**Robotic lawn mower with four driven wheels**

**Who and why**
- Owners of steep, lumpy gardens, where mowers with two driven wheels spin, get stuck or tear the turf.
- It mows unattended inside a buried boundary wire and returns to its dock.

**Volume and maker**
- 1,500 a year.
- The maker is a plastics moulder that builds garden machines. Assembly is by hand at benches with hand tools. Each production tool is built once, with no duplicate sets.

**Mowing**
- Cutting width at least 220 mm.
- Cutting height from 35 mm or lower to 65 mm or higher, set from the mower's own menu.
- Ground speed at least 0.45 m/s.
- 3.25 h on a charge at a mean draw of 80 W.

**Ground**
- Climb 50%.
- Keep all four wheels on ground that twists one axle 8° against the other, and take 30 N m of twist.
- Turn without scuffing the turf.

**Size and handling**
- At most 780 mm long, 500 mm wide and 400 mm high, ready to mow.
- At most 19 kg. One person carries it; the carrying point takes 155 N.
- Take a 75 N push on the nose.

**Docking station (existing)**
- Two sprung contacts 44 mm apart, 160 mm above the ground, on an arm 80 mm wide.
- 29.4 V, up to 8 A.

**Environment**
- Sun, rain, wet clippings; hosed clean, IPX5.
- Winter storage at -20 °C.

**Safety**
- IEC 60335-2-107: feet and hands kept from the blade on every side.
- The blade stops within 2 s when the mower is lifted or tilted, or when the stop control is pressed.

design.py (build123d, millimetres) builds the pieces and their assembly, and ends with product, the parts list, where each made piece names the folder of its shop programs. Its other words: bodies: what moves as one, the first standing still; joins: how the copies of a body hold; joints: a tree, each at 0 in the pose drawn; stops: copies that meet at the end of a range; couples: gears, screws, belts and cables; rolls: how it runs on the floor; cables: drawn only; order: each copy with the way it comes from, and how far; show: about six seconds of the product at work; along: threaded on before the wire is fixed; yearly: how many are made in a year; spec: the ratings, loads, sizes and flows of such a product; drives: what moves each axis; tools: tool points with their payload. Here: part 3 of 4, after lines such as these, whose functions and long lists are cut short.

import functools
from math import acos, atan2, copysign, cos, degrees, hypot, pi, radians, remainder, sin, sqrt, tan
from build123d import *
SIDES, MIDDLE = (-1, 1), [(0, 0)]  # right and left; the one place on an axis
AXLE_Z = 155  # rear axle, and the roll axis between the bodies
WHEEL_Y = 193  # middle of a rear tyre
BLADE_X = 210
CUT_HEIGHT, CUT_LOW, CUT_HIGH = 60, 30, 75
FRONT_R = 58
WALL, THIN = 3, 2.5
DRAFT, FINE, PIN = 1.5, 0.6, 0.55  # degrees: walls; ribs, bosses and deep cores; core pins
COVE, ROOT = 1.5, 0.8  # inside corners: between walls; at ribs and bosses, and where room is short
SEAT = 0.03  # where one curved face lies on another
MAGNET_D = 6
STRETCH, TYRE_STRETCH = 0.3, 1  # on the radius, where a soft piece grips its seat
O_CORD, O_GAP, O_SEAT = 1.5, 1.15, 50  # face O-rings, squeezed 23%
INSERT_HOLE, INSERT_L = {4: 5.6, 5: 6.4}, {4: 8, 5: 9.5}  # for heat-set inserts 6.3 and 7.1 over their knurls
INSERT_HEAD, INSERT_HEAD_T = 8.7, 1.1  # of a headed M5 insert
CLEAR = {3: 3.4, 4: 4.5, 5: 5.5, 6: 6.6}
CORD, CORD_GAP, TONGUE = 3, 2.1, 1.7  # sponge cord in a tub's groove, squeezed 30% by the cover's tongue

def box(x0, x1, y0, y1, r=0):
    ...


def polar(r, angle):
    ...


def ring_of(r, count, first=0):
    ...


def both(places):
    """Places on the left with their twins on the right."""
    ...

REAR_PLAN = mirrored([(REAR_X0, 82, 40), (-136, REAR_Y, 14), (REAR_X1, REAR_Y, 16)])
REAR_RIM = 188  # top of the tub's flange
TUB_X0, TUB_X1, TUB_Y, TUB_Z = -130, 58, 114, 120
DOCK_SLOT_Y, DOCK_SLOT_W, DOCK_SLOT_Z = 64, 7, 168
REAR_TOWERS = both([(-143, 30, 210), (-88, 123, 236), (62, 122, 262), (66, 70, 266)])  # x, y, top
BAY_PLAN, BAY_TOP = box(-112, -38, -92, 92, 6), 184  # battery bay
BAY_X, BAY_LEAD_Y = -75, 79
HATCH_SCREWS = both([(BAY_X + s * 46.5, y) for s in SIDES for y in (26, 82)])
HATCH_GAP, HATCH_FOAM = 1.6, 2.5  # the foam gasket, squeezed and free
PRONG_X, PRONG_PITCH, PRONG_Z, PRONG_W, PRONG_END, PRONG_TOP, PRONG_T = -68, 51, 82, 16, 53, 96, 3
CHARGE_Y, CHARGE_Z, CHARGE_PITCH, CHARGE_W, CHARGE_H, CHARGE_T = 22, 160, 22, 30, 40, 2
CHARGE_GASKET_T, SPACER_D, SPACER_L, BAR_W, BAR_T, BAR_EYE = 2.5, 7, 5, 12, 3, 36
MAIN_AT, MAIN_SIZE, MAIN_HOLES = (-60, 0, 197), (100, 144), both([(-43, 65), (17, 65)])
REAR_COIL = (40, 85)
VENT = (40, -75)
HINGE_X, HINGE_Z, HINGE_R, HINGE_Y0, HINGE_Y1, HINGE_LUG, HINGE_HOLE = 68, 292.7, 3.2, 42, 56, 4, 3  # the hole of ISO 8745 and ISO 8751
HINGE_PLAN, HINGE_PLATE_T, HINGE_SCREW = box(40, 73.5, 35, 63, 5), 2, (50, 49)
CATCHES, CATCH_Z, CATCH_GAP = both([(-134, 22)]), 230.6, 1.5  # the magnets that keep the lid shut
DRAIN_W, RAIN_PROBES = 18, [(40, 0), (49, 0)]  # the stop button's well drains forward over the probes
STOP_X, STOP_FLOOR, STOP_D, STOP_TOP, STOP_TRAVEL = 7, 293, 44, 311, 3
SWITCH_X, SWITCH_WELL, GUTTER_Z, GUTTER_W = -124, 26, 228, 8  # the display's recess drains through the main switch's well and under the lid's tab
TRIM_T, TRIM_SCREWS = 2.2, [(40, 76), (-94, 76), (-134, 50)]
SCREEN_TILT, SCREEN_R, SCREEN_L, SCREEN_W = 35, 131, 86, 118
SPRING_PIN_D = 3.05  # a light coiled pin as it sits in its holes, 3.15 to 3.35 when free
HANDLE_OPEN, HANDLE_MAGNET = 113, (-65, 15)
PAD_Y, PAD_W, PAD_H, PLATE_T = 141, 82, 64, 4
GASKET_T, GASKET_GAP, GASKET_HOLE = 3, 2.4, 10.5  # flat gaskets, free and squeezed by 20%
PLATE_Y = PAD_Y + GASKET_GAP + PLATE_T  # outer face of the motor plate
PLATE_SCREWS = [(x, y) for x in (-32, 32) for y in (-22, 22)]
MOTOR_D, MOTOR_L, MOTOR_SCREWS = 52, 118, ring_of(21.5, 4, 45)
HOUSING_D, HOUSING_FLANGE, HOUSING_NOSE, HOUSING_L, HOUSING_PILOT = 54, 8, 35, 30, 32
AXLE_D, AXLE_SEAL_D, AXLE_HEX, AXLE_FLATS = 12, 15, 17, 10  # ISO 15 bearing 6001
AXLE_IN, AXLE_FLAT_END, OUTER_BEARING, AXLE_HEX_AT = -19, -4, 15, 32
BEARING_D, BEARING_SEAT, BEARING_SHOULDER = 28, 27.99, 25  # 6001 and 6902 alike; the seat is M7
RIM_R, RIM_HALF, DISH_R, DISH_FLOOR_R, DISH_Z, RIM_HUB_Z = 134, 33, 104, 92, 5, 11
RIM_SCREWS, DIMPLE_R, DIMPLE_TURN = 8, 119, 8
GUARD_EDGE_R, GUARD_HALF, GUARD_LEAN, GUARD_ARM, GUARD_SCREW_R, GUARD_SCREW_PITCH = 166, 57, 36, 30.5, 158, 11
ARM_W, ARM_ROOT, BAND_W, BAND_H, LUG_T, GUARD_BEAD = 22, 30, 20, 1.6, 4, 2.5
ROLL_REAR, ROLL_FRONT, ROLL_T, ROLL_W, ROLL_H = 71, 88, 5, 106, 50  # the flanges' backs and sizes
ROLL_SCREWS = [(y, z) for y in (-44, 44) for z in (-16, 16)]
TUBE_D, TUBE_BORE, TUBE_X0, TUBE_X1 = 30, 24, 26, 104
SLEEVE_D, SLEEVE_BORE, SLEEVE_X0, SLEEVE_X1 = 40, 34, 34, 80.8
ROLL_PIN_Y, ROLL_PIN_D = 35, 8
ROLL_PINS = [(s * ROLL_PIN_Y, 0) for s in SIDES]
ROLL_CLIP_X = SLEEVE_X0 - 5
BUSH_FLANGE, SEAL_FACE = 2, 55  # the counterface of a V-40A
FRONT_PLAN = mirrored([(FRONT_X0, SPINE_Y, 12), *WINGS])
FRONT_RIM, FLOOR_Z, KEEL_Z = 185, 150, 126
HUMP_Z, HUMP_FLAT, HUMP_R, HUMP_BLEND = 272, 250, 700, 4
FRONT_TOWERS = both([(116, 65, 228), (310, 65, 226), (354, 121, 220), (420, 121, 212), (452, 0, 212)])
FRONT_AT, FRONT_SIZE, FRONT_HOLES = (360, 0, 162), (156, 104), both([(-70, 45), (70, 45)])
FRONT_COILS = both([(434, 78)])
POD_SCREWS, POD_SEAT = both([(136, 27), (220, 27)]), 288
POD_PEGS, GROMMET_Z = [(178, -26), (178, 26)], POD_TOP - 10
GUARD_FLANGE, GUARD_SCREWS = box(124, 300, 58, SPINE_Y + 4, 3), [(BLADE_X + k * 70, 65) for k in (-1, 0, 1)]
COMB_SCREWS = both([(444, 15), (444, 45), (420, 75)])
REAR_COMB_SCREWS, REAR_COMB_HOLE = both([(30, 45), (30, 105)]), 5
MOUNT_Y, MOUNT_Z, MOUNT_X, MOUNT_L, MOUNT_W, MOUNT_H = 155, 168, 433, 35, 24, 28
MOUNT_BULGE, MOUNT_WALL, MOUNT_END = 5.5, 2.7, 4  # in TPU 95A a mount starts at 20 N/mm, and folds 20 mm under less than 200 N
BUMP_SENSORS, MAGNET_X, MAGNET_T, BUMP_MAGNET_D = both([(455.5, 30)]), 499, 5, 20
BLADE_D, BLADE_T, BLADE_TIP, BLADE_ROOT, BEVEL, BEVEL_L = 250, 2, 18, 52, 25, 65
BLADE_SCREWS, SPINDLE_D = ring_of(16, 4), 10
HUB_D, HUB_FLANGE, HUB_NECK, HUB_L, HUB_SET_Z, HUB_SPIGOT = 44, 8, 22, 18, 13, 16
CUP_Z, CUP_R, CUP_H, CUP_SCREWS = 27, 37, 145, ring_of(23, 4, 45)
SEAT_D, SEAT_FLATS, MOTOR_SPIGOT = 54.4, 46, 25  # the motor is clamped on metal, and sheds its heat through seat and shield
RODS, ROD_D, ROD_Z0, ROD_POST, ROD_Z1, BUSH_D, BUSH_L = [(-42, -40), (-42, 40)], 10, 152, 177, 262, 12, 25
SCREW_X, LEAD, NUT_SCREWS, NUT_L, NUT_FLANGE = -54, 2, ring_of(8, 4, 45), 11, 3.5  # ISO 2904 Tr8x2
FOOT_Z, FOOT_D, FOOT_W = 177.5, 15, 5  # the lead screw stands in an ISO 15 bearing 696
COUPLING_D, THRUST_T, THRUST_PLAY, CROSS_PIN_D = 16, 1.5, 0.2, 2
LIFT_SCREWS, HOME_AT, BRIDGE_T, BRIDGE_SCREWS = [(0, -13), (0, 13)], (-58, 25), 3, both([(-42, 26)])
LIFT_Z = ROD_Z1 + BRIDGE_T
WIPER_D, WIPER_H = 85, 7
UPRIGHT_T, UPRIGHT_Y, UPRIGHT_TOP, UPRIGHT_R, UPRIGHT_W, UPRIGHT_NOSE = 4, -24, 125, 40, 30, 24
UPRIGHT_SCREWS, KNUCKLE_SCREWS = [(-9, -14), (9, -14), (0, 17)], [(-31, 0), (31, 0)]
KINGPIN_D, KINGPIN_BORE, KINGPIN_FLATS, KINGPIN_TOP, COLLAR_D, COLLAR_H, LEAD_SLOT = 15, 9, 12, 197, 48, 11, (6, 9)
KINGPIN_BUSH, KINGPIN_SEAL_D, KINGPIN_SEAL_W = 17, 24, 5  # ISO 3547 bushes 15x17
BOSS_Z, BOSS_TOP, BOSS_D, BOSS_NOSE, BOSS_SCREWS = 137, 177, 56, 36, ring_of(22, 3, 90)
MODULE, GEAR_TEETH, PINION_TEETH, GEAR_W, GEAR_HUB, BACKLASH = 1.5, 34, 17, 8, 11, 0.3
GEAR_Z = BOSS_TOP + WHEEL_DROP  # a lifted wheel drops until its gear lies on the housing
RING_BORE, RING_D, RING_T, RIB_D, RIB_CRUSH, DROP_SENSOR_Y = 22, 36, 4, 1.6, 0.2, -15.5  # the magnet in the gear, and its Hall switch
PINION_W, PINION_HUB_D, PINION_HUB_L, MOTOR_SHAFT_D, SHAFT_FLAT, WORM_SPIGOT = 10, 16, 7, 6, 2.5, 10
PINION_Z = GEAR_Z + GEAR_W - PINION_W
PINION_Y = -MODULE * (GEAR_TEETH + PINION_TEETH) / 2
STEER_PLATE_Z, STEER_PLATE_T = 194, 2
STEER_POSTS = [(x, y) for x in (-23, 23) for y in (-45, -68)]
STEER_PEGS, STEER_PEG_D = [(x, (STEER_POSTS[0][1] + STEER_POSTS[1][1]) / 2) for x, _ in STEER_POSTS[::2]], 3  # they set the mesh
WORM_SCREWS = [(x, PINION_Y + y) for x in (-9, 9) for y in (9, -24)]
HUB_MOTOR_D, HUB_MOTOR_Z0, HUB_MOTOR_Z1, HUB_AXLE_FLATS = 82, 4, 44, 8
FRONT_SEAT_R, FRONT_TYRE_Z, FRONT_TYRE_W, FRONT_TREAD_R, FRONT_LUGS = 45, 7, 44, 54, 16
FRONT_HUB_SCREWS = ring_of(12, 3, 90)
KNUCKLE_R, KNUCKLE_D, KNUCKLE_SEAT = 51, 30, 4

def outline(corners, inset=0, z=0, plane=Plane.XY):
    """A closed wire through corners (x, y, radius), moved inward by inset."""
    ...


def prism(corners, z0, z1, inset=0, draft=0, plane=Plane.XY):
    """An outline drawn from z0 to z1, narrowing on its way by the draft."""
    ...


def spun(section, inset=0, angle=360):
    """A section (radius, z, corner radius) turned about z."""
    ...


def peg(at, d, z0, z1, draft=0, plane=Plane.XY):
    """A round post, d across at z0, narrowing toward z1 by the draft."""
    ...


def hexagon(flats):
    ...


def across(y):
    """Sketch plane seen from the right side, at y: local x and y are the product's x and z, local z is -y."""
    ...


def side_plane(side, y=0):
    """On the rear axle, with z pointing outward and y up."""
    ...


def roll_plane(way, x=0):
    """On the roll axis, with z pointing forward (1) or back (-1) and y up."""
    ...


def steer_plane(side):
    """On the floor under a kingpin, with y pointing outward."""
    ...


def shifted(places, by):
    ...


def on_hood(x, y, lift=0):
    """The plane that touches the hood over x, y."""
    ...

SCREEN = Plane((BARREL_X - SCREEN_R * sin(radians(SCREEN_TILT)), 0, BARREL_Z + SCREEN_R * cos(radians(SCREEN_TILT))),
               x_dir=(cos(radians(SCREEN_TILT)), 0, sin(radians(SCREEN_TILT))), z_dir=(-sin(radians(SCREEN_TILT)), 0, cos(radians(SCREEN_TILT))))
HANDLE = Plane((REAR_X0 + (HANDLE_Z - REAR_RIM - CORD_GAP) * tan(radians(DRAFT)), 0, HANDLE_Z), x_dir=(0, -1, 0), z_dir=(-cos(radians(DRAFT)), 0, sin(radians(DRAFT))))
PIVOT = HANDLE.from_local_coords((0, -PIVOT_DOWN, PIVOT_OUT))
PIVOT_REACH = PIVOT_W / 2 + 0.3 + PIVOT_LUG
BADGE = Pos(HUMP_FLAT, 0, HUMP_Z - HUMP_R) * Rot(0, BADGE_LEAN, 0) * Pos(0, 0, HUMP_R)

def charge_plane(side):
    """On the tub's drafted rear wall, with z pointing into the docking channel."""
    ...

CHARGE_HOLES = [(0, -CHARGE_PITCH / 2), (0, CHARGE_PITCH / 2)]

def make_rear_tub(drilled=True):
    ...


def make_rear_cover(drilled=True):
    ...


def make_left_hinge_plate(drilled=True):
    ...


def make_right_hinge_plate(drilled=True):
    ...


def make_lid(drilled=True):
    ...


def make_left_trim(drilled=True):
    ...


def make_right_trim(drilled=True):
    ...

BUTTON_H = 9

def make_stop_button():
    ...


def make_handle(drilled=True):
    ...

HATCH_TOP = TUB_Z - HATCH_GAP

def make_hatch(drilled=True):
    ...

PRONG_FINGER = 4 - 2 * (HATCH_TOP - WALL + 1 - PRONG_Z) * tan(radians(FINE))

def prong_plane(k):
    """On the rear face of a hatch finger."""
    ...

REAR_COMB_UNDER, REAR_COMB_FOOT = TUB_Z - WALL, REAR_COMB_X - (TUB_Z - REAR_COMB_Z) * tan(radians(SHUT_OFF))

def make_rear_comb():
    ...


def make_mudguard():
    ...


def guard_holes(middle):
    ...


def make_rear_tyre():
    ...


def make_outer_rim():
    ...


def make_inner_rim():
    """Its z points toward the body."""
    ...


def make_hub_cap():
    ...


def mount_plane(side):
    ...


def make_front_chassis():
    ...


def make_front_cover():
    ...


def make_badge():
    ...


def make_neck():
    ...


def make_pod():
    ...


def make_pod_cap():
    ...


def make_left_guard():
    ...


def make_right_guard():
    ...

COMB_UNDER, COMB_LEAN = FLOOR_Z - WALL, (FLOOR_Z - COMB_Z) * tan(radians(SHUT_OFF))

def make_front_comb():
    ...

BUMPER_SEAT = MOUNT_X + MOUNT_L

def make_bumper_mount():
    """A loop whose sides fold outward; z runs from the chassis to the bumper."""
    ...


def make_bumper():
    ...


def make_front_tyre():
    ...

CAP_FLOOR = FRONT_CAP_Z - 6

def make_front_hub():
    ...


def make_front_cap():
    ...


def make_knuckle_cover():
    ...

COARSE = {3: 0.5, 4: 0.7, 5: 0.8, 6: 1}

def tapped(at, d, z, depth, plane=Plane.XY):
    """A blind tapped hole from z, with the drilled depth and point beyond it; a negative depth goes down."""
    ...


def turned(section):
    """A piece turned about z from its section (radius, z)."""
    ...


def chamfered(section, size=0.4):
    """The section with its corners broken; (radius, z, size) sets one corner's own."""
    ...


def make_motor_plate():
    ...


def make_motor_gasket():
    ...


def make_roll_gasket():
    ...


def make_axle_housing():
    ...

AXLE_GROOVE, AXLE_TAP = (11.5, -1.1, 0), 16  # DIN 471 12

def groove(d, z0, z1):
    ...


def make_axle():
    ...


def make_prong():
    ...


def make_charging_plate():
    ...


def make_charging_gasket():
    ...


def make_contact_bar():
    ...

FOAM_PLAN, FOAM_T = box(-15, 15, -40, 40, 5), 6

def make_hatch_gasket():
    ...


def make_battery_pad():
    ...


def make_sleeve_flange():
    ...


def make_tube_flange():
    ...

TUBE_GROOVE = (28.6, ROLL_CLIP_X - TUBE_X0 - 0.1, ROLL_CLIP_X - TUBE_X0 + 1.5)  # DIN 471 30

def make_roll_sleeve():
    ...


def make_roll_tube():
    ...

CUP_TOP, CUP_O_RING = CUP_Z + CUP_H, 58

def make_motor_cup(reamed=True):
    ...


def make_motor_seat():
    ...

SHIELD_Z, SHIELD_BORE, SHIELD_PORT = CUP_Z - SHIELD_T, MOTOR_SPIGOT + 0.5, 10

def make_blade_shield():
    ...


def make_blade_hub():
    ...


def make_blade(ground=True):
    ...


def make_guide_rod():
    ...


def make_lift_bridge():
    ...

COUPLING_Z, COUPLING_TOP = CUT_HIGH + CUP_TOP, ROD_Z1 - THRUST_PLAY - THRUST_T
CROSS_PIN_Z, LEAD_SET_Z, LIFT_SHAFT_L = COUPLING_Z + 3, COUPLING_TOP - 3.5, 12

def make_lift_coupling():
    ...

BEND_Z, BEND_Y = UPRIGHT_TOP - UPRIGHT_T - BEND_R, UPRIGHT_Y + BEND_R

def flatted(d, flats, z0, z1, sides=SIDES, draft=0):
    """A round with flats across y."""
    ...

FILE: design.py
def make_upright():
    with BuildPart() as upright:
        with BuildSketch(across(UPRIGHT_Y)) as leg:
            with Locations((0, FRONT_R)):
                Circle(UPRIGHT_R)
                Rectangle(UPRIGHT_W, BEND_Z - FRONT_R, align=(Align.CENTER, Align.MIN))
            fillet([v for v in leg.vertices() if FRONT_R + 5 < v.Y < BEND_Z - 5], 8)
            with Locations((0, FRONT_R)):
                add(flatted(10.2, HUB_AXLE_FLATS + 0.2, 0, 1).faces().sort_by(Axis.Z)[0], mode=Mode.SUBTRACT)
                with Locations(*KNUCKLE_SCREWS):
                    Circle(2, mode=Mode.SUBTRACT)
        extrude(amount=UPRIGHT_T, dir=(0, -1, 0))
        with BuildSketch(Plane.XY.offset(BEND_Z)):
            with Locations((0, UPRIGHT_Y - UPRIGHT_T / 2)):
                Rectangle(UPRIGHT_W, UPRIGHT_T)
        revolve(axis=Axis((0, BEND_Y, BEND_Z), (-1, 0, 0)), revolution_arc=90)
        with BuildSketch(Plane.XY.offset(UPRIGHT_TOP - UPRIGHT_T)):
            add(Face(outline([(-UPRIGHT_W / 2, BEND_Y), (UPRIGHT_W / 2, BEND_Y), (UPRIGHT_W / 2, UPRIGHT_NOSE, 3), (-UPRIGHT_W / 2, UPRIGHT_NOSE, 3)])))
            with Locations(*UPRIGHT_SCREWS):
                Circle(CLEAR[4] / 2, mode=Mode.SUBTRACT)
        extrude(amount=UPRIGHT_T)
    return upright.part


COLLAR_TOP, STEM_R = UPRIGHT_TOP + COLLAR_H, (KINGPIN_D - 0.04) / 2
KINGPIN_SECTION = chamfered([(KINGPIN_BORE / 2, UPRIGHT_TOP, 0), (COLLAR_D / 2, UPRIGHT_TOP), (COLLAR_D / 2, COLLAR_TOP), (STEM_R, COLLAR_TOP, 0), (STEM_R, KINGPIN_TOP), (KINGPIN_BORE / 2, KINGPIN_TOP)], 0.5)
KINGPIN_GROOVE = (14.3, GEAR_Z + GEAR_HUB, GEAR_Z + GEAR_HUB + 1.1)  # DIN 471 15


def make_kingpin():
    with BuildPart() as kingpin:
        add(turned(KINGPIN_SECTION))
        add([groove(*KINGPIN_GROOVE), *[prism(box(-9, 9, s * KINGPIN_FLATS / 2, s * 9), GEAR_Z, KINGPIN_TOP) for s in SIDES]], mode=Mode.SUBTRACT)
        add([prism(box(-LEAD_SLOT[0] / 2, LEAD_SLOT[0] / 2, -COLLAR_D, 0), UPRIGHT_TOP, UPRIGHT_TOP + LEAD_SLOT[1]), *[peg(p, 4, UPRIGHT_TOP, COLLAR_TOP) for p in UPRIGHT_SCREWS]], mode=Mode.SUBTRACT)
    return kingpin.part


BOSS_TAP, SEAL_FLOOR = 8, BOSS_TOP - KINGPIN_SEAL_W - 2
BOSS_SECTION = chamfered([(KINGPIN_BUSH / 2, BOSS_Z), (BOSS_D / 2, BOSS_Z), (BOSS_D / 2, FLOOR_Z - O_GAP, 0.2), (O_SEAT / 2, FLOOR_Z - O_GAP, 0), (O_SEAT / 2, FLOOR_Z, 0.2), (BOSS_NOSE / 2, FLOOR_Z, 0),
                          (BOSS_NOSE / 2, BOSS_TOP), (KINGPIN_SEAL_D / 2, BOSS_TOP), (KINGPIN_SEAL_D / 2, SEAL_FLOOR, 0), (KINGPIN_BUSH / 2, SEAL_FLOOR)], 0.5)


def make_steering_housing():
    with BuildPart() as housing:
        add(turned(BOSS_SECTION))
        add([tapped(p, 4, FLOOR_Z, -BOSS_TAP) for p in BOSS_SCREWS], mode=Mode.SUBTRACT)
    return housing.part


def gear_outline(teeth):
    """Involute teeth of 20 degrees, one of them on -y."""
    pitch = MODULE * teeth / 2
    base, root, tip = pitch * cos(radians(20)), pitch - 1.25 * MODULE, pitch + MODULE
    involute = lambda r: degrees(tan(acos(min(base / r, 1))) - acos(min(base / r, 1)))
    half = lambda r: degrees((pi * MODULE / 2 - BACKLASH / 2) / 2 / pitch) + involute(pitch) - involute(r)
    start, edges = max(base, root), []
    for k in range(teeth):
        middle, step = -90 + 360 * k / teeth, 360 / teeth
        flank = lambda s: [Vector(*polar(r, middle + s * half(r))) for r in (start, (start + tip) / 2, tip)]
        rising, falling = flank(-1), flank(1)[::-1]
        feet = [Vector(*polar(root, middle + a)) for a in (-half(start), half(start), step - half(start))]
        edges += [Edge.make_line(feet[0], rising[0]), Edge.make_three_point_arc(*rising), Edge.make_line(rising[-1], falling[0]), Edge.make_three_point_arc(*falling), Edge.make_line(falling[-1], feet[1]), Edge.make_line(*feet[1:])]
    return Face(Wire(edges))


def make_steering_gear():
    with BuildPart() as gear:
        with BuildSketch():
            add(gear_outline(GEAR_TEETH))
        extrude(amount=GEAR_W)
        add(spun([(RING_BORE / 2 - 0.2, GEAR_W + 1), (RING_BORE / 2 - 0.1, WALL), (20.6, WALL, COVE), (20.8, GEAR_W + 1)]), mode=Mode.SUBTRACT)
        add([peg(p, RIB_D, WALL, GEAR_W, 1) for p in ring_of((RING_BORE - RIB_D) / 2 + RIB_CRUSH, 6)])  # crush ribs grip the magnet
        add(peg((0, 0), RING_BORE - 2, GEAR_W, GEAR_HUB, 1))
        add(flatted(2 * STEM_R + 0.06, KINGPIN_FLATS + 0.06, 0, GEAR_HUB, draft=-PIN), mode=Mode.SUBTRACT)
    return gear.part


PINION_R = MODULE * (PINION_TEETH + 2) / 2
PINION_SECTION = chamfered([(MOTOR_SHAFT_D / 2, -PINION_HUB_L), (PINION_HUB_D / 2, -PINION_HUB_L), (PINION_HUB_D / 2, 0, 0), (PINION_R, 0), (PINION_R, PINION_W), (MOTOR_SHAFT_D / 2, PINION_W)])


def make_pinion():
    with BuildPart() as pinion:
        with BuildSketch(Plane.XY.offset(-PINION_HUB_L)):
            add(gear_outline(PINION_TEETH))
        extrude(amount=PINION_HUB_L + PINION_W)
        add(turned(PINION_SECTION), mode=Mode.INTERSECT)
        add(peg((0, -PINION_HUB_L / 2), 4, 0, -PINION_HUB_D, 0, Plane.XZ), mode=Mode.SUBTRACT)
    return pinion.part


def make_steering_plate():
    half = [(6, DROP_SENSOR_Y + 4, 2), (6, PINION_Y + 15, 2), (16, PINION_Y + 15, 3), (16, -39, 2), (29, -39, 3), (29, -74, 3)]
    with BuildPart() as plate:
        with BuildSketch():
            add(Face(outline(half + [(-x, y, r) for x, y, r in reversed(half)])))
            for places, d in ((STEER_POSTS, 4), (STEER_PEGS, STEER_PEG_D), (WORM_SCREWS, CLEAR[3]), ([(0, PINION_Y)], WORM_SPIGOT)):
                with Locations(*places):
                    Circle(d / 2, mode=Mode.SUBTRACT)
        extrude(amount=STEER_PLATE_T)
    return plate.part


# Boards. Sockets: name, kind, place on the board. Two sockets of one board are of one kind only where their pins are alike

BOARD_T, POLE_D, POLE_PITCH = 1.6, 4.5, 7.2  # XT60 socket
SOCKET_SIZE = {"Power socket": (9, 16, 15), "Actuator socket": (10, 14, 15), "Trunk socket": (10, 18, 15), "Motor socket": (10, 22, 15), "Blade socket": (10, 26, 15),  # XT60; Mini-Fit of 6 to 12 poles
               "Switch socket": (6, 8, 10), "Sensor socket": (6, 10, 10), "Signal socket": (6, 13, 10), "Stop socket": (6, 15, 10),  # XH of 2 to 5 poles
               "Probe socket": (5, 6, 8), "Coil socket": (5, 8, 8)}  # PH of 2 and 3 poles
MAIN_SOCKETS = {"battery": ("Power socket", -15, 40), "charger": ("Power socket", -38, 0), "trunk": ("Trunk socket", 14, 0), "right drive": ("Motor socket", 38, -42), "left drive": ("Motor socket", 38, 42),
                "display": ("Signal socket", -40, -28), "stop": ("Stop socket", 2, -62), "rain": ("Probe socket", -28, -60), "rear coil": ("Coil socket", 42, 63),
                "main switch": ("Switch socket", -4, 62), "handle": ("Sensor socket", -28, 63)}
FRONT_SOCKETS = {"trunk": ("Trunk socket", -48, 26), "blade": ("Blade socket", -62, -10), "lift": ("Actuator socket", -48, -36), "right hub": ("Motor socket", -12, -38), "left hub": ("Motor socket", -12, 38),
                 "right steering": ("Actuator socket", 25, -15), "left steering": ("Actuator socket", 25, 15), "right coil": ("Coil socket", 58, -42), "left coil": ("Coil socket", 58, 42),
                 "right bump": ("Sensor socket", 70, -22), "left bump": ("Sensor socket", 70, 22), "home": ("Sensor socket", -62, -32),
                 "right drop": ("Sensor socket", 36, -43), "left drop": ("Sensor socket", 36, 43)}


def board(size, holes, table):
    poles = [(x, y + s * POLE_PITCH / 2) for kind, x, y in table.values() if kind == "Power socket" for s in SIDES]
    with BuildPart() as bare:
        with BuildSketch():
            RectangleRounded(*size, 2)
            with Locations(*holes):
                Circle(1.6, mode=Mode.SUBTRACT)
            for pole in poles:
                with Locations(pole):
                    Circle(POLE_D / 2, mode=Mode.SUBTRACT)
        extrude(amount=BOARD_T)
    return bare.part


def make_main_board():
    return board(MAIN_SIZE, MAIN_HOLES, MAIN_SOCKETS)


def make_front_board():
    return board(FRONT_SIZE, FRONT_HOLES, FRONT_SOCKETS)


# ---- Bought pieces, to their catalogue sizes

def make_button_screw(d, length):
    """ISO 7380."""
    head, high, key = {3: (5.7, 1.65, 2), 4: (7.6, 2.2, 2.5), 5: (9.5, 2.75, 3), 6: (10.5, 3.3, 4)}[d]
    with BuildPart() as screw:
        add(spun([(0, -length), (0.38 * d, -length), (d / 2, 0.12 * d - length), (d / 2, 0), (head / 2, 0), (head / 2, 0.15 * high), (0.36 * head, 0.75 * high, 0.4 * d), (0.2 * head, high), (0, high)]))
        add(prism(hexagon(key), 0.4 * high, high), mode=Mode.SUBTRACT)
    return screw.part


def make_tapping_screw(d, length):
    head, high = round(1.9 * d, 1), 0.83 * d
    with BuildPart() as screw:
        add(spun([(0, -length), (0.1 * d, -length), (d / 2, 0.8 * d - length), (d / 2, 0), (head / 2, 0), (head / 2, 0.58 * high), (0.33 * head, high), (0, high)]))
        add(prism(hexagon(0.6 * d), 0.46 * high, high), mode=Mode.SUBTRACT)
    return screw.part


def make_ring(bore, outside, z0, z1):
    with BuildPart() as ring:
        with BuildSketch(Plane.XY.offset(z0)):
            Circle(outside / 2)
            if bore:
                Circle(bore / 2, mode=Mode.SUBTRACT)
        extrude(amount=z1 - z0)
    return ring.part


def make_nut(d, flats, high):
    with BuildPart() as nut:
        with BuildSketch():
            RegularPolygon(flats / sqrt(3), 6)
            Circle(d / 2, mode=Mode.SUBTRACT)
        extrude(amount=high)
    return nut.part


def make_outer_ring(inner, width, outside=BEARING_D):
    """A ball bearing's outer ring with its two seals."""
    r, seal = outside / 2, outside / 2 - outside / 14
    return turned([(r, 0), (r, width), (seal, width), (seal, width - 0.3), (inner / 2 + 0.05, width - 0.3), (inner / 2 + 0.05, 0.3), (seal, 0.3), (seal, 0)])


def make_insert(d, head=0):
    """A heat-set insert, its top at z = 0."""
    r = INSERT_HOLE[d] / 2  # the root of its knurl, which is melted into the boss and not drawn
    body = [(r, -head), (r, 1 - INSERT_L[d]), (r - 0.2, -INSERT_L[d]), (d / 2, -INSERT_L[d]), (d / 2, 0)]
    return turned(body + [(INSERT_HEAD / 2, 0), (INSERT_HEAD / 2, -head)] * bool(head))


def make_hall_switch(high):
    return prism(box(-5, 5, -4, 4, 1), -high, 0)


def make_lip_seal(shaft, outside, width):
    r, o = shaft / 2, outside / 2
    return turned([(o, 0), (o, width), (r + 0.6, width), (r, 1.5), (r + 1.4, 1), (r + 1.8, width - 1.4), (o - 1.4, width - 1.4), (o - 1.4, 0)])


def make_v_ring():
    r, fitted = SLEEVE_D / 2 - STRETCH, ROLL_FRONT - ROLL_REAR - 2 * ROLL_T
    return turned([(r, 0), (r + 3.3, 0), (r + 4.3, 3.5), (r + 1.4, 3.5), (r + 5, fitted - 0.6), (r + 4.3, fitted + 0.2), (r, 4)])


def make_o_ring(bore):
    return Solid.make_torus((bore + O_CORD) / 2, O_CORD / 2)


def make_circlip(bore, outside, thick):
    """DIN 471."""
    with BuildPart() as clip:
        add(make_ring(bore, outside, 0, thick))
        add(prism(box(-1.2, 1.2, 0, outside), 0, thick), mode=Mode.SUBTRACT)
    return clip.part


def make_cord(plan):
    path = outline(plan, TONGUE / 2)
    return Solid.sweep(Face(Wire.make_circle(CORD / 2, Plane(path @ 0, z_dir=path % 0))), path)


def make_gearmotor():
    with BuildPart() as case:
        add(turned([(10.1, 0), (MOTOR_D / 2, 0), (MOTOR_D / 2, -56), (MOTOR_D / 2 - 2, -56), (MOTOR_D / 2 - 2, -MOTOR_L, 2), (0, -MOTOR_L), (0, -20), (10.1, -20)]))
        add([peg(p, 4, -11, 0) for p in MOTOR_SCREWS], mode=Mode.SUBTRACT)
    return case.part


def make_gearmotor_output():
    with BuildPart() as output:
        add(peg((0, 0), 20.1, -19.9, AXLE_FLAT_END + PLATE_T - 0.3))
        add(flatted(AXLE_D + 0.05, AXLE_FLATS + 0.05, -17, 0), mode=Mode.SUBTRACT)
    return output.part


BATTERY_Z, BATTERY_PLUG = HATCH_TOP, 30


def make_battery():
    with BuildPart() as pack:
        with BuildSketch():
            RectangleRounded(68, 136, 5)
        extrude(amount=BAY_TOP - 4 - BATTERY_Z)
        fillet(pack.edges().group_by(Axis.Z)[0], 2)
        add(prism(box(-8, 8, 67, 77, 1), 10, BATTERY_PLUG))  # XT60 socket, with its plug
    return pack.part


def make_display():
    return (prism(box(-SCREEN_L / 2, SCREEN_L / 2, -SCREEN_W / 2, SCREEN_W / 2, 5), 0, 2) + prism(box(-30, 30, -50, 50, 2), -9, 0)).solids()[0]


def make_push_switch():
    return turned([(5.05, 3), (10, 3), (10, 0), (8, 0), (8, -14), (7.5, -14), (7.5, -30), (0, -30), (0, -6 - STOP_TRAVEL), (5.05, -6 - STOP_TRAVEL)])


def make_socket(name):
    long, wide, high = SOCKET_SIZE[name]
    with BuildPart() as socket:
        add(prism(box(-long / 2, long / 2, -wide / 2, wide / 2, 1), 0, high))
        add(prism(box(long / 2 - 1, long / 2 + 1, -2, 2), high / 2, high))  # the plug's latch and key
    return socket.part


def make_flanged_bush(bore, outside, length, flange_d, flange):
    return turned([(bore / 2, flange), (flange_d / 2, flange), (flange_d / 2, 0), (outside / 2, 0), (outside / 2, flange - length), (bore / 2, flange - length)])


BLADE_MOTOR_Z, BLADE_MOTOR_L = CUP_Z + WALL, 80


def make_blade_motor():
    with BuildPart() as case:
        add(turned([(5.05, -4), (MOTOR_SPIGOT / 2, -4), (MOTOR_SPIGOT / 2, 0), (31.5, 0), (31.5, BLADE_MOTOR_L, 3), (0, BLADE_MOTOR_L), (0, BLADE_MOTOR_L - 5), (18.05, BLADE_MOTOR_L - 5), (18.05, 12), (5.05, 12)]))
        add([peg(p, 5, 0, 9) for p in CUP_SCREWS], mode=Mode.SUBTRACT)
    return case.part


def make_blade_rotor():
    end = -BLADE_MOTOR_Z
    with BuildPart() as rotor:
        add(turned([(2.5, end), (SPINDLE_D / 2, end), (SPINDLE_D / 2, 12.05), (18, 12.05), (18, BLADE_MOTOR_L - 5.05), (0, BLADE_MOTOR_L - 5.05), (0, end + 13), (2.5, end + 13)]))
        add(prism(box(SPINDLE_D / 2 - 1, 6, -5, 5), end, end + BLADE_T + HUB_L), mode=Mode.SUBTRACT)
    return rotor.part


LIFT_MOTOR_L = 70


def make_lift_motor():
    with BuildPart() as case:
        add(turned([(3.05, -2), (6, -2), (6, 0), (16, 0), (16, 30), (14, 30), (14, LIFT_MOTOR_L, 2), (0, LIFT_MOTOR_L), (0, 10.05), (3.05, 10.05)]))
        add([peg(p, 3, 0, 7) for p in LIFT_SCREWS], mode=Mode.SUBTRACT)
    return case.part


def make_motor_shaft(out):
    """A 6 mm output shaft with a flat, standing out below its gearbox."""
    return (flatted(MOTOR_SHAFT_D, 2 * SHAFT_FLAT, -out, 8 - out, (1,)) + peg((0, 0), MOTOR_SHAFT_D, 8 - out, 10)).solids()[0]


def make_lead_screw():
    with BuildPart() as screw:
        add([peg((0, 0), 8, FOOT_Z + FOOT_W, COUPLING_Z), peg((0, 0), MOTOR_SHAFT_D, FOOT_Z - 0.5, LIFT_Z - LIFT_SHAFT_L - 0.4)])
        add(peg((0, CROSS_PIN_Z), CROSS_PIN_D, -5, 5, 0, Plane.YZ), mode=Mode.SUBTRACT)
    return screw.part


def make_lead_nut():
    with BuildPart() as nut:
        add(turned([(4.05, NUT_FLANGE), (11, NUT_FLANGE), (11, 0), (5.1, 0), (5.1, -NUT_L), (4.05, -NUT_L)]))
        with Locations(*NUT_SCREWS):
            Hole(1.7)
    return nut.part


def make_worm_motor():
    with BuildPart() as case:
        add([prism(box(-16, 16, -31, 15, 3), 0, 22), peg((0, 12.5), 24.4, 30, 67, 0, Plane.XZ), peg((0, 0), WORM_SPIGOT - 0.04, -1.5, 0)])
        add([peg((0, 0), 6.1, -2, 10.05), *[peg(p, 3, 0, 7) for p in shifted(WORM_SCREWS, (0, -PINION_Y))]], mode=Mode.SUBTRACT)
    return case.part


HUB_AXLE_END = -UPRIGHT_T - 8


def make_hub_stator():
    with BuildPart() as stator:
        add([turned([(2.5, 0), (9, 0), (9, HUB_MOTOR_Z0 + 4.05), (33, HUB_MOTOR_Z0 + 4.05), (33, HUB_MOTOR_Z1 - 9.05), (0, HUB_MOTOR_Z1 - 9.05), (0, 10), (2.5, 10)]), flatted(10, HUB_AXLE_FLATS, HUB_AXLE_END, 0)])
        add(peg((0, 0), 5, HUB_AXLE_END, 1), mode=Mode.SUBTRACT)
    return stator.part


HUB_PLUG_L = 13


def make_hub_plug():
    """An angled plug; its nose stands in the axle's socket, and the lead leaves it upward."""
    with BuildPart() as hub_plug:
        add([peg((0, 0), 5, HUB_AXLE_END, HUB_AXLE_END + 7), peg((0, 0), 9, HUB_AXLE_END, HUB_AXLE_END - HUB_PLUG_L), peg((0, HUB_AXLE_END - HUB_PLUG_L + 4), 6, 0, 10, 0, Plane.XZ)])
    return hub_plug.part


def make_hub_shell():
    r, z0, z1 = HUB_MOTOR_D / 2, HUB_MOTOR_Z0, HUB_MOTOR_Z1
    with BuildPart() as shell:
        add(turned([(9.05, z0), (r, z0, 1), (r, z1, 1), (0, z1), (0, z1 - 9), (33.05, z1 - 9), (33.05, z0 + 4), (9.05, z0 + 4)]))
        add([peg(p, 4, z1 - 7, z1) for p in FRONT_HUB_SCREWS], mode=Mode.SUBTRACT)
    return shell.part


# ---- Places

FLIP = Rot(180, 0, 0)
DRIVES = [Location(side_plane(s, PLATE_Y)) for s in SIDES]
WHEELS = [Location(side_plane(s, WHEEL_Y)) * Rot(0, 0, s * DIMPLE_TURN) for s in SIDES]
AXLES = [drive * Rot(0, 0, s * DIMPLE_TURN) for s, drive in zip(SIDES, DRIVES)]
GUARDS = [drive * Rot(0, 0, -s * GUARD_LEAN) for s, drive in zip(SIDES, DRIVES)]
STEERS = [Location(steer_plane(s)) for s in SIDES]
HUBS = [steer * Pos(0, UPRIGHT_Y, FRONT_R) * Rot(-90, 0, 0) for steer in STEERS]
KNUCKLES = [steer * Pos(0, UPRIGHT_Y - UPRIGHT_T, FRONT_R) * Rot(90, 0, 0) for steer in STEERS]
MOUNTS = [Location(mount_plane(s)) for s in SIDES]
FORWARD, BACKWARD, CUTTER = Location(roll_plane(1)), Location(roll_plane(-1)), Pos(BLADE_X, 0, CUT_HEIGHT)
WORM_Z = STEER_PLATE_Z + STEER_PLATE_T
LIFT = Pos(BLADE_X + SCREW_X, 0) * Rot(0, 0, 90)
SIDEWAYS = Rot(-90, 0, 0)


def at(frames, places, z=0, flip=False):
    """Every place in every frame, at height z; flipped, a screw comes from below."""
    frames = frames if isinstance(frames, list) else [frames]
    return [Location(frame) * Pos(p[0], p[1], z) * (FLIP if flip else Location()) if isinstance(frame, Plane) else frame * Pos(p[0], p[1], z) * (FLIP if flip else Location()) for frame in frames for p in places]


def placed(piece, places):
    return [place * piece for place in places]


def sockets(kind):
    return [Pos(board[0] + x, board[1] + y, board[2] + BOARD_T) for board, table in ((MAIN_AT, MAIN_SOCKETS), (FRONT_AT, FRONT_SOCKETS)) for name, x, y in table.values() if name == kind]


FLOOR = Location()

if __name__ == "__main__":
    trim_seats, hinge_seats = [on_hood(*p) for p in both(TRIM_SCREWS)], [on_hood(*p) for p in both([HINGE_SCREW])]
    chargers, prongs = [charge_plane(s) for s in SIDES], [prong_plane(k) for k in (-1, 0, 1)]
    magnet_posts = [(y, MOUNT_Z) for _, y in BUMP_SENSORS]
    m3x8, m4x8, m4x10, m4x12, m5x10, m5x12 = (make_button_screw(*size) for size in ((3, 8), (4, 8), (4, 10), (4, 12), (5, 10), (5, 12)))
    insert5, m3_nut, charge_gap = make_insert(5, INSERT_HEAD_T), make_nut(3, 5.5, 2.4), SPACER_L - WALL - SEAT
    st42x16, st29 = make_tapping_screw(4.2, 16), make_tapping_screw(2.9, 9.5)
    assembly = Compound(children=[
        make_rear_tub(),  # Rear tub-1
        make_rear_cover(),  # Rear cover-1
        Pos(0, 0, REAR_RIM + CORD_GAP / 2) * make_cord(REAR_PLAN),  # Rear cord-1
        *placed(st42x16, [Pos(x, y, z - WALL) * FLIP for x, y, z in REAR_TOWERS]),  # Rear cover screw
        make_lid(),  # Lid-1
        make_right_hinge_plate(),  # Right hinge plate-1
        make_left_hinge_plate(),  # Left hinge plate-1
        *placed(m3x8, at(hinge_seats, MIDDLE)),  # Hinge screw
        *placed(m3_nut, at(hinge_seats, MIDDLE, -HINGE_PLATE_T - WALL - SEAT, True)),  # Hinge nut
        *placed(make_ring(0, 3, 0, 22), [Pos(HINGE_X, s * (HINGE_Y0 + HINGE_Y1) / 2 + 11, HINGE_Z) * Rot(90, 0, 0) for s in SIDES]),  # Hinge pin
        *placed(make_ring(0, MAGNET_D, 0, 2), at(FLOOR, CATCHES, CATCH_Z + CATCH_GAP)),  # Lid magnet
        make_right_trim(),  # Right trim-1
        make_left_trim(),  # Left trim-1
        *placed(make_button_screw(3, 10), at(trim_seats, MIDDLE, TRIM_T)),  # Trim screw
        *placed(m3_nut, at(trim_seats, MIDDLE, -WALL - SEAT, True)),  # Trim nut
        *placed(m3x8, at(FLOOR, RAIN_PROBES, STOP_FLOOR)),  # Rain probe
        *placed(m3_nut, at(FLOOR, RAIN_PROBES, STOP_FLOOR - WALL, True)),  # Probe nut
        Location(SCREEN) * make_display(),  # Display-1
        Pos(STOP_X, 0, STOP_FLOOR) * make_push_switch(),  # Stop switch-1
        Pos(STOP_X, 0, STOP_FLOOR) * make_ring(0, 10, -6, STOP_TOP - THIN - STOP_FLOOR),  # Stop plunger-1
        Pos(STOP_X, 0, STOP_FLOOR - WALL) * FLIP * make_nut(16, 19, 3),  # Stop nut-1
        Pos(STOP_X, 0, STOP_TOP - BUTTON_H) * make_stop_button(),  # Stop button-1
        Pos(SWITCH_X, 0, GUTTER_Z) * make_push_switch(),  # Main switch-1
        Pos(SWITCH_X, 0, GUTTER_Z) * make_ring(0, 10, -6, 3 + STOP_TRAVEL),  # Main plunger-1
        Pos(SWITCH_X, 0, GUTTER_Z - WALL) * FLIP * make_nut(16, 19, 3),  # Main nut-1
        Location(HANDLE) * make_handle(),  # Handle-1
        *placed(make_ring(0, SPRING_PIN_D, -PIVOT_REACH, PIVOT_REACH), [Pos(PIVOT.X, s * DOCK_SLOT_Y, PIVOT.Z) * SIDEWAYS for s in SIDES]),  # Handle pin
        Location(HANDLE) * Pos(*HANDLE_MAGNET, -WALL - SEAT) * Rot(0, 0, 90) * make_hall_switch(4),  # Handle sensor-1
        Pos(BAY_X, 0, BATTERY_Z) * make_battery(),  # Battery-1
        Pos(BAY_X, 0, BAY_TOP - FOAM_T) * make_battery_pad(),  # Battery pad-1
        make_hatch(),  # Hatch-1
        Pos(0, 0, TUB_Z - (HATCH_GAP + HATCH_FOAM) / 2) * make_hatch_gasket(),  # Hatch gasket-1
        *placed(make_insert(4), at(FLOOR, HATCH_SCREWS, TUB_Z, True)),  # Hatch insert
        *placed(m4x10, at(FLOOR, HATCH_SCREWS, HATCH_TOP - WALL, True)),  # Hatch screw
        *placed(make_prong(), at(prongs, MIDDLE)),  # Prong
        *placed(m5x12, at(prongs, MIDDLE, PRONG_T)),  # Prong screw
        *placed(Rot(0, 0, 30) * make_nut(5, 8, 4.7), at(prongs, MIDDLE, -PRONG_FINGER - 0.08, True)),  # Prong nut
        make_rear_comb(),  # Rear comb-1
        *placed(st42x16, at(FLOOR, REAR_COMB_SCREWS, REAR_COMB_UNDER, True)),  # Rear comb screw
        *placed(make_charging_gasket(), at(chargers, MIDDLE, charge_gap - CHARGE_GASKET_T)),  # Charging gasket
        *placed(make_charging_plate(), at(chargers, MIDDLE, charge_gap)),  # Charging plate
        *placed(m4x12, at(chargers, CHARGE_HOLES, charge_gap + CHARGE_T)),  # Charging screw
        *placed(make_ring(4.3, SPACER_D, 0, SPACER_L), at(chargers, CHARGE_HOLES, charge_gap - SPACER_L)),  # Charging spacer
        *placed(make_contact_bar(), at(chargers, MIDDLE, charge_gap - SPACER_L - BAR_T)),  # Contact bar
        Pos(*VENT, TUB_Z) * turned([(0, -4), (8, -4), (8, 0), (6, 0), (6, 10), (3, 10), (3, -1), (0, -1)]),  # Vent-1
        Pos(*VENT, TUB_Z + WALL) * make_nut(12, 17, 5),  # Vent nut-1
        Pos(*MAIN_AT) * make_main_board(),  # Main board-1
        Pos(*FRONT_AT) * make_front_board(),  # Front board-1
        *placed(st29, at(Pos(*MAIN_AT), MAIN_HOLES, BOARD_T) + at(Pos(*FRONT_AT), FRONT_HOLES, BOARD_T)),  # Board screw
        *placed(make_socket("Power socket"), sockets("Power socket")),  # Power socket
        *placed(make_socket("Motor socket"), sockets("Motor socket")),  # Motor socket
        *placed(make_socket("Blade socket"), sockets("Blade socket")),  # Blade socket
        *placed(make_socket("Trunk socket"), sockets("Trunk socket")),  # Trunk socket
        *placed(make_socket("Actuator socket"), sockets("Actuator socket")),  # Actuator socket
        *placed(make_socket("Signal socket"), sockets("Signal socket")),  # Signal socket
        *placed(make_socket("Stop socket"), sockets("Stop socket")),  # Stop socket
        *placed(make_socket("Sensor socket"), sockets("Sensor socket")),  # Sensor socket
        *placed(make_socket("Probe socket"), sockets("Probe socket")),  # Probe socket
        *placed(make_socket("Coil socket"), sockets("Coil socket")),  # Coil socket

        *placed(make_socket("Switch socket"), sockets("Switch socket")),  # Switch socket
        *placed(make_ring(0, 12, 0, 20), at(FLOOR, [REAR_COIL], TUB_Z + WALL) + at(FLOOR, FRONT_COILS, FLOOR_Z + WALL)),  # Boundary coil
        *placed(make_ring(0, 12, 0, 18), at(FLOOR, BUMP_SENSORS, FLOOR_Z + WALL)),  # Bump sensor
        # Rear drives and wheels
        *placed(insert5, at(DRIVES, PLATE_SCREWS, -PLATE_T)),  # Plate insert
        *placed(make_motor_gasket(), at(DRIVES, MIDDLE, -PLATE_T - GASKET_T)),  # Motor gasket
        *placed(make_motor_plate(), [Pos(0, y, AXLE_Z) * Rot(90, 0, 0) for y in (PLATE_T - PLATE_Y, PLATE_Y)]),  # Motor plate
        *placed(m5x12, at(DRIVES, PLATE_SCREWS)),  # Plate screw
        *placed(make_gearmotor(), at(DRIVES, MIDDLE, -PLATE_T)),  # Gearmotor
        *placed(make_gearmotor_output(), at(AXLES, MIDDLE, -PLATE_T)),  # Gearmotor output
        *placed(make_axle_housing(), DRIVES),  # Axle housing
        *placed(make_o_ring(O_SEAT), at(DRIVES, MIDDLE, O_GAP / 2) + at(STEERS, MIDDLE, FLOOR_Z - O_GAP / 2)),  # Housing O-ring
        *placed(make_button_screw(4, 20), at(DRIVES, MOTOR_SCREWS, HOUSING_FLANGE)),  # Gearmotor screw
        *placed(make_outer_ring(17.1, 8), [drive * Pos(0, 0, z) for drive in DRIVES for z in (0, OUTER_BEARING)]),  # Axle bearing
        *placed(make_ring(AXLE_D, 17.1, 0, 8), [drive * Pos(0, 0, z) for drive in DRIVES for z in (0, OUTER_BEARING)]),  # Axle bearing inner
        *placed(make_lip_seal(AXLE_SEAL_D, BEARING_D, 6), at(DRIVES, MIDDLE, HOUSING_L - 6)),  # Axle seal
        *placed(make_axle(), AXLES),  # Axle
        *placed(make_circlip(AXLE_GROOVE[0], 16, 1), at(AXLES, MIDDLE, -1)),  # Axle circlip
        *placed(make_mudguard(), GUARDS),  # Mudguard
        *placed(m4x8, at(GUARDS, guard_holes(90), LUG_T)),  # Mudguard screw
        *placed(make_rear_tyre(), WHEELS),  # Rear tyre
        *placed(make_outer_rim(), WHEELS),  # Outer rim
        *placed(make_inner_rim(), at(WHEELS, MIDDLE, 0, True)),  # Inner rim
        *placed(make_tapping_screw(4.2, 19), at(WHEELS, ring_of(DIMPLE_R, RIM_SCREWS), -WALL, True)),  # Rim screw
        *placed(make_ring(6.4, 12, 0, 1.6), at(WHEELS, MIDDLE, RIM_HUB_Z)),  # Wheel washer
        *placed(make_button_screw(6, 16), at(WHEELS, MIDDLE, RIM_HUB_Z + 1.6)),  # Wheel screw
        *placed(make_hub_cap(), at(WHEELS, MIDDLE, RIM_HUB_Z)),  # Hub cap
        # Roll joint
        *placed(insert5, at(FORWARD, ROLL_SCREWS, ROLL_REAR) + at(BACKWARD, ROLL_SCREWS, -ROLL_FRONT)),  # Roll insert
        *placed(make_roll_gasket(), at(FORWARD, MIDDLE, ROLL_REAR - GASKET_T) + at(BACKWARD, MIDDLE, -ROLL_FRONT - GASKET_T)),  # Roll gasket
        FORWARD * Pos(0, 0, ROLL_REAR + ROLL_T) * make_v_ring(),  # Roll seal-1
        *placed(m5x12, at(FORWARD, ROLL_SCREWS, ROLL_REAR + ROLL_T) + at(BACKWARD, ROLL_SCREWS, ROLL_T - ROLL_FRONT)),  # Roll screw
        FORWARD * Pos(0, 0, ROLL_REAR) * make_sleeve_flange(),  # Sleeve flange-1
        FORWARD * Pos(0, 0, SLEEVE_X0) * make_roll_sleeve(),  # Roll sleeve-1
        *placed(make_flanged_bush(TUBE_D, SLEEVE_BORE, 16, 42, BUSH_FLANGE), at(FORWARD, MIDDLE, SLEEVE_X1) + at(FORWARD, MIDDLE, SLEEVE_X0, True)),  # Roll bush
        BACKWARD * Pos(0, 0, -ROLL_FRONT) * make_tube_flange(),  # Tube flange-1
        FORWARD * Pos(0, 0, TUBE_X0) * make_roll_tube(),  # Roll tube-1
        *placed(make_ring(0, ROLL_PIN_D, 0, 16), at(BACKWARD, ROLL_PINS, -ROLL_FRONT)),  # Roll stop pin
        FORWARD * Pos(0, 0, ROLL_CLIP_X + 1.5) * make_ring(30.1, 42, 0, 1.5),  # Roll washer-1
        FORWARD * Pos(0, 0, ROLL_CLIP_X) * make_circlip(TUBE_GROOVE[0], 36, 1.5),  # Roll circlip-1
        # Front body
        make_front_chassis(),  # Front chassis-1
        make_front_cover(),  # Front cover-1
        Pos(0, 0, FRONT_RIM + CORD_GAP / 2) * make_cord(FRONT_PLAN),  # Front cord-1
        *placed(st42x16, [Pos(x, y, z - WALL) * FLIP for x, y, z in FRONT_TOWERS]),  # Front cover screw
        BADGE * make_badge(),  # Badge-1
        make_neck(),  # Neck-1
        make_pod(),  # Pod-1
        make_pod_cap(),  # Pod cap-1
        *placed(make_ring(4 - 2 * STRETCH, 8, 0, 6), at(FLOOR, POD_PEGS, GROMMET_Z)),  # Cap grommet
        *placed(st42x16, at(FLOOR, POD_SCREWS, POD_SEAT + WALL)),  # Pod screw
        make_right_guard(),  # Right guard-1
        make_left_guard(),  # Left guard-1
        *placed(st42x16, at(FLOOR, both(GUARD_SCREWS), FLOOR_Z - WALL, True)),  # Guard screw
        make_front_comb(),  # Front comb-1
        *placed(st42x16, at(FLOOR, COMB_SCREWS, COMB_UNDER, True)),  # Comb screw
        *placed(make_insert(5), at(MOUNTS, MIDDLE, MOUNT_X)),  # Mount insert
        *placed(make_bumper_mount(), at(MOUNTS, MIDDLE, MOUNT_X)),  # Bumper mount
        *placed(m5x10, at(MOUNTS, MIDDLE, MOUNT_X + MOUNT_END)),  # Mount screw
        make_bumper(),  # Bumper-1
        *placed(m5x10, at(MOUNTS, MIDDLE, BUMPER_SEAT + WALL)),  # Bumper screw
        *placed(make_nut(5, 8, 2.5), at(MOUNTS, MIDDLE, BUMPER_SEAT - MOUNT_END, True)),  # Bumper nut
        *placed(make_ring(CLEAR[4], BUMP_MAGNET_D, -MAGNET_T, 0), at(Plane.YZ, magnet_posts, MAGNET_X)),  # Bumper magnet
        *placed(st42x16, at(Plane.YZ, magnet_posts, MAGNET_X - MAGNET_T, True)),  # Magnet screw
        *placed(make_ring(0, MAGNET_D, 0, 3), at(FLOOR, CATCHES, CATCH_Z - 3) + at(CUTTER, [HOME_AT], CUP_TOP - 2) + at(HANDLE, [HANDLE_MAGNET], 0.2)),  # Magnet
        # Cutting unit and its lift
        Pos(BLADE_X, 0, KEEL_Z + WALL) * make_lip_seal(2 * CUP_R, WIPER_D, WIPER_H),  # Wiper-1
        *placed(make_guide_rod(), at(Pos(BLADE_X, 0), RODS, ROD_Z0)),  # Guide rod
        *placed(m5x10, at(Pos(BLADE_X, 0), RODS, LIFT_Z)),  # Rod screw
        Pos(BLADE_X, 0, ROD_Z1) * make_lift_bridge(),  # Lift bridge-1
        *placed(m4x10, at(Pos(BLADE_X, 0), BRIDGE_SCREWS, HUMP_Z)),  # Bridge screw
        Pos(BLADE_X + SCREW_X, 0, LIFT_Z) * make_lift_motor(),  # Lift motor-1
        LIFT * Pos(0, 0, LIFT_Z) * make_motor_shaft(LIFT_SHAFT_L),  # Lift shaft-1
        *placed(m3x8, at(Pos(BLADE_X + SCREW_X, 0), LIFT_SCREWS, ROD_Z1, True)),  # Lift motor screw
        Pos(BLADE_X + HOME_AT[0], HOME_AT[1], ROD_Z1) * make_hall_switch(8),  # Home sensor-1
        LIFT * make_lead_screw(),  # Lead screw-1
        LIFT * Pos(0, 0, FOOT_Z) * make_outer_ring(8.9, FOOT_W, FOOT_D),  # Foot bearing-1
        LIFT * Pos(0, 0, FOOT_Z) * make_ring(MOTOR_SHAFT_D, 8.9, 0, FOOT_W),  # Foot bearing inner-1
        LIFT * make_lift_coupling(),  # Lift coupling-1
        LIFT * Pos(-COUPLING_D / 2, 0, CROSS_PIN_Z) * Rot(0, 90, 0) * make_ring(0, CROSS_PIN_D, 0, COUPLING_D),  # Coupling pin-1
        LIFT * Pos(0, 0, COUPLING_TOP) * make_ring(6.1, 15, 0, THRUST_T),  # Thrust washer-1
        LIFT * Pos(0, SHAFT_FLAT + 5, LEAD_SET_Z) * SIDEWAYS * make_ring(0, 3, -5, 0),  # Lift set screw-1
        CUTTER * Pos(SCREW_X, 0, CUP_TOP - NUT_L) * FLIP * make_lead_nut(),  # Lead nut-1
        *placed(make_tapping_screw(2.9, 13), at(CUTTER * Pos(SCREW_X, 0), NUT_SCREWS, CUP_TOP - NUT_L - NUT_FLANGE, True)),  # Lead nut screw
        CUTTER * make_motor_cup(),  # Motor cup-1
        *placed(make_ring(ROD_D + 0.03, BUSH_D - 0.04, 0, 10), at(CUTTER, RODS, CUP_TOP - 10) + at(CUTTER, RODS, CUP_TOP - BUSH_L)),  # Guide bush
        CUTTER * Pos(0, 0, BLADE_MOTOR_Z - O_GAP / 2) * make_o_ring(CUP_O_RING),  # Cup O-ring-1
        CUTTER * Pos(0, 0, BLADE_MOTOR_Z) * make_blade_motor(),  # Blade motor-1
        CUTTER * Pos(0, 0, BLADE_MOTOR_Z) * make_blade_rotor(),  # Blade rotor-1
        CUTTER * Pos(0, 0, CUP_Z) * make_motor_seat(),  # Motor seat-1
        CUTTER * make_blade_shield(),  # Blade shield-1
        *placed(m5x12, at(CUTTER, CUP_SCREWS, SHIELD_Z, True)),  # Blade motor screw
        CUTTER * Pos(0, 0, BLADE_T) * make_blade_hub(),  # Blade hub-1
        CUTTER * Pos(SPINDLE_D / 2 - 1, 0, BLADE_T + HUB_SET_Z) * Rot(0, 90, 0) * Pos(0, 0, 6) * make_ring(0, 5, -6, 0),  # Hub set screw-1
        CUTTER * make_blade(),  # Blade-1
        *placed(m5x10, at(CUTTER, BLADE_SCREWS, 0, True)),  # Blade screw
        CUTTER * FLIP * make_ring(5.3, 15, 0, 1.2),  # Spindle washer-1
        CUTTER * FLIP * Pos(0, 0, 1.2) * m5x10,  # Spindle screw-1
        # Steering and front wheels
        *placed(make_steering_housing(), STEERS),  # Steering housing
        *placed(m4x10, at(STEERS, BOSS_SCREWS, FLOOR_Z + WALL)),  # Housing screw
        *placed(make_flanged_bush(KINGPIN_D + 0.03, KINGPIN_BUSH, 12, 23, 1), [place for steer in STEERS for place in at(steer, MIDDLE, BOSS_Z, True) + at(steer, MIDDLE, SEAL_FLOOR)]),  # Steering bearing
        *placed(make_lip_seal(2 * STEM_R, KINGPIN_SEAL_D, KINGPIN_SEAL_W), at(STEERS, MIDDLE, BOSS_TOP - KINGPIN_SEAL_W - 0.4)),  # Steering seal
        *placed(make_kingpin(), STEERS),  # Kingpin
        *placed(make_ring(4, KINGPIN_BORE + 1, -8, 0), at(STEERS, MIDDLE, KINGPIN_TOP)),  # Lead seal
        *placed(make_steering_gear(), at(STEERS, MIDDLE, GEAR_Z)),  # Steering gear
        *placed(make_circlip(KINGPIN_GROOVE[0], 19, 1), at(STEERS, MIDDLE, GEAR_Z + GEAR_HUB)),  # Kingpin circlip
        *placed(make_ring(RING_BORE, RING_D, 0, RING_T), at(STEERS, MIDDLE, GEAR_Z + WALL)),  # Drop magnet
        *placed(make_hall_switch(3), at(STEERS, [(0, DROP_SENSOR_Y)], STEER_PLATE_Z)),  # Drop sensor
        *placed(make_pinion(), at(STEERS, [(0, PINION_Y)], PINION_Z)),  # Pinion
        *placed(make_ring(0, 4, -5, 0), [steer * Pos(0, PINION_Y + SHAFT_FLAT + 5, PINION_Z - PINION_HUB_L / 2) * SIDEWAYS for steer in STEERS]),  # Pinion set screw
        *placed(make_steering_plate(), at(STEERS, MIDDLE, STEER_PLATE_Z)),  # Steering plate
        *placed(make_tapping_screw(3.5, 13), at(STEERS, STEER_POSTS, WORM_Z)),  # Steering plate screw
        *placed(make_worm_motor(), at(STEERS, [(0, PINION_Y)], WORM_Z)),  # Steering motor
        *placed(make_motor_shaft(WORM_Z - PINION_Z + PINION_HUB_L), at(STEERS, [(0, PINION_Y)], WORM_Z)),  # Steering shaft
        *placed(m3x8, at(STEERS, WORM_SCREWS, STEER_PLATE_Z, True)),  # Steering motor screw
        *placed(make_upright(), STEERS),  # Upright
        *placed(m4x12, at(STEERS, UPRIGHT_SCREWS, UPRIGHT_TOP - UPRIGHT_T, True)),  # Upright screw
        *placed(make_hub_stator(), HUBS),  # Hub motor
        *placed(make_hub_shell(), HUBS),  # Hub motor shell
        *placed(make_nut(10, 16, 5), KNUCKLES),  # Hub nut
        *placed(make_hub_plug(), HUBS),  # Hub plug
        *placed(make_knuckle_cover(), KNUCKLES),  # Knuckle cover
        *placed(m4x8, at(KNUCKLES, KNUCKLE_SCREWS, KNUCKLE_SEAT)),  # Knuckle screw
        *placed(make_front_hub(), HUBS),  # Front hub
        *placed(m4x8, at(HUBS, FRONT_HUB_SCREWS, HUB_MOTOR_Z1 + WALL)),  # Front hub screw
        *placed(make_front_cap(), at(HUBS, MIDDLE, CAP_FLOOR)),  # Front cap
        *placed(make_front_tyre(), at(HUBS, MIDDLE, FRONT_TYRE_Z + FRONT_TYRE_W / 2)),  # Front tyre
    ])


# ---- The product

def made(material, finish, folder=None, **more):
    return {"folder": folder, "material": material, "finish": finish, **more}


def unit(name, finish, grams, material="steel", **more):
    return {"bought": name, "finish": finish, "material": material, "grams": grams, **more}


def holes(places, d, z0, z1):
    return [{"male": False, "d": d, "pitch": COARSE[d], "from": [*p, z0], "to": [*p, z1]} for p in places]


def stud(d, pitch, z0, z1):
    return [{"male": True, "d": d, "pitch": pitch, "from": [0, 0, z0], "to": [0, 0, z1]}]


def insert(d, kind=""):
    return {"bought": f"heat-set insert M{d}x{INSERT_L[d]}{kind}, for a {INSERT_HOLE[d]} hole", "finish": "brass", "material": "brass", "threads": holes(MIDDLE, d, 0, -INSERT_L[d])}


def panel_thread(d, pitch, high):
    return [{**thread, "male": False} for thread in stud(d, pitch, 0, high)]


GLOSS, MATT, RUBBER, BRIGHT, ANODISED = "#23252a plastic", "#45474b plastic", "#3c3d40 rubber", "stainless steel", "#3c3d40 anodised"
REAR_MOTOR = "brushless motor 25 V 40 W with Hall sensors and planetary gearbox 100:1, hollow output"
HUB_MOTOR = "brushless hub motor 25 V 15 W with Hall sensors, planetary gearbox 36:1, sealed, socket in its axle"
BLADE_MOTOR = "brushless motor 25 V 120 W 3000 rpm with Hall sensors, thermistor, ball bearings and shaft seal"
LIFT_MOTOR = "geared motor 24 V 4 W 90 rpm with pulse encoder"
WORM_MOTOR = "worm geared motor 24 V 6 W 30 rpm with multi-turn absolute encoder"
LEAD_SCREW = "lead screw Tr8x2 with flanged nut, journals 6 mm"
AXLE_BEARING, FOOT_BEARING = "ball bearing 6001-2RS C3 12x28x8", "ball bearing 696-2RS 6x15x5"
SPONGE_CORD = f"sealing cord {CORD} mm, closed-cell EPDM foam, joined to a ring"
STOP_SWITCH = "stop push switch 16 mm, sealed, with panel gasket, 2 NC contacts 30 V 1 A"
MAIN_SWITCH = "latching on-off push switch 16 mm, sealed, with panel gasket, 30 V 3 A"
HALL_SWITCH = "Hall switch 3.3 V, potted, with lead"

PIECES = {
    "Rear tub": made("ASA", MATT), "Rear cover": made("ASA", GLOSS), "Lid": made("ASA", MATT), "Right trim": made("ABS", "chrome"), "Left trim": made("ABS", "chrome"),
    "Right hinge plate": made("PA6-GF30", MATT), "Left hinge plate": made("PA6-GF30", MATT), "Charging gasket": made("rubber EPDM", RUBBER), "Contact bar": made("brass C260", "tin"),
    "Stop button": made("PC", "#d8232f plastic"), "Handle": made("PA6-GF30", MATT), "Hatch": made("PA6-GF30", MATT), "Hatch gasket": made("foam", "black foam"), "Battery pad": made("foam", "black foam"),
    "Prong": made("stainless steel 304", BRIGHT), "Charging plate": made("stainless steel 304", BRIGHT), "Main board": made("FR4", "green plastic"), "Front board": made("FR4", "green plastic"),
    "Motor gasket": made("rubber EPDM", RUBBER), "Motor plate": made("stainless steel 304", BRIGHT), "Axle housing": made("aluminium 6061-T6", "aluminium"), "Axle": made("stainless steel 303", BRIGHT),
    "Mudguard": made("PP-GF30", MATT), "Rear tyre": made("rubber NR", RUBBER), "Outer rim": made("PP-GF30", MATT), "Inner rim": made("PP-GF30", MATT), "Hub cap": made("TPU", MATT),
    "Sleeve flange": made("stainless steel 304", BRIGHT), "Roll sleeve": made("stainless steel 304", BRIGHT), "Tube flange": made("stainless steel 304", BRIGHT), "Roll tube": made("stainless steel 304", BRIGHT),
    "Roll gasket": made("rubber EPDM", RUBBER),
    "Front chassis": made("ASA", MATT), "Front cover": made("ASA", GLOSS), "Badge": made("ASA", GLOSS), "Neck": made("rubber EPDM", RUBBER), "Pod": made("ASA", GLOSS), "Pod cap": made("ASA", MATT),
    "Right guard": made("PP-GF30", MATT), "Left guard": made("PP-GF30", MATT), "Front comb": made("PP-GF30", MATT), "Rear comb": made("PP-GF30", MATT), "Bumper": made("PP", MATT), "Bumper mount": made("TPU", MATT),
    "Guide rod": made("stainless steel 303", BRIGHT), "Lift bridge": made("stainless steel 304", BRIGHT), "Motor cup": made("PA6-GF30", "black plastic"), "Blade shield": made("aluminium 5052-H32", ANODISED),
    "Motor seat": made("aluminium 5052-H32", "aluminium"), "Lift coupling": made("stainless steel 303", BRIGHT),
    "Blade hub": made("aluminium 6061-T6", "aluminium"), "Blade": made("stainless steel 420", BRIGHT),
    "Steering housing": made("aluminium 6061-T6", ANODISED), "Kingpin": made("aluminium 7075-T6", ANODISED), "Steering gear": made("acetal (POM)", "white plastic"),
    "Pinion": made("brass C360", "brass"), "Steering plate": made("stainless steel 304", BRIGHT), "Upright": made("structural steel S355", "dark grey paint"), "Knuckle cover": made("PP", MATT),
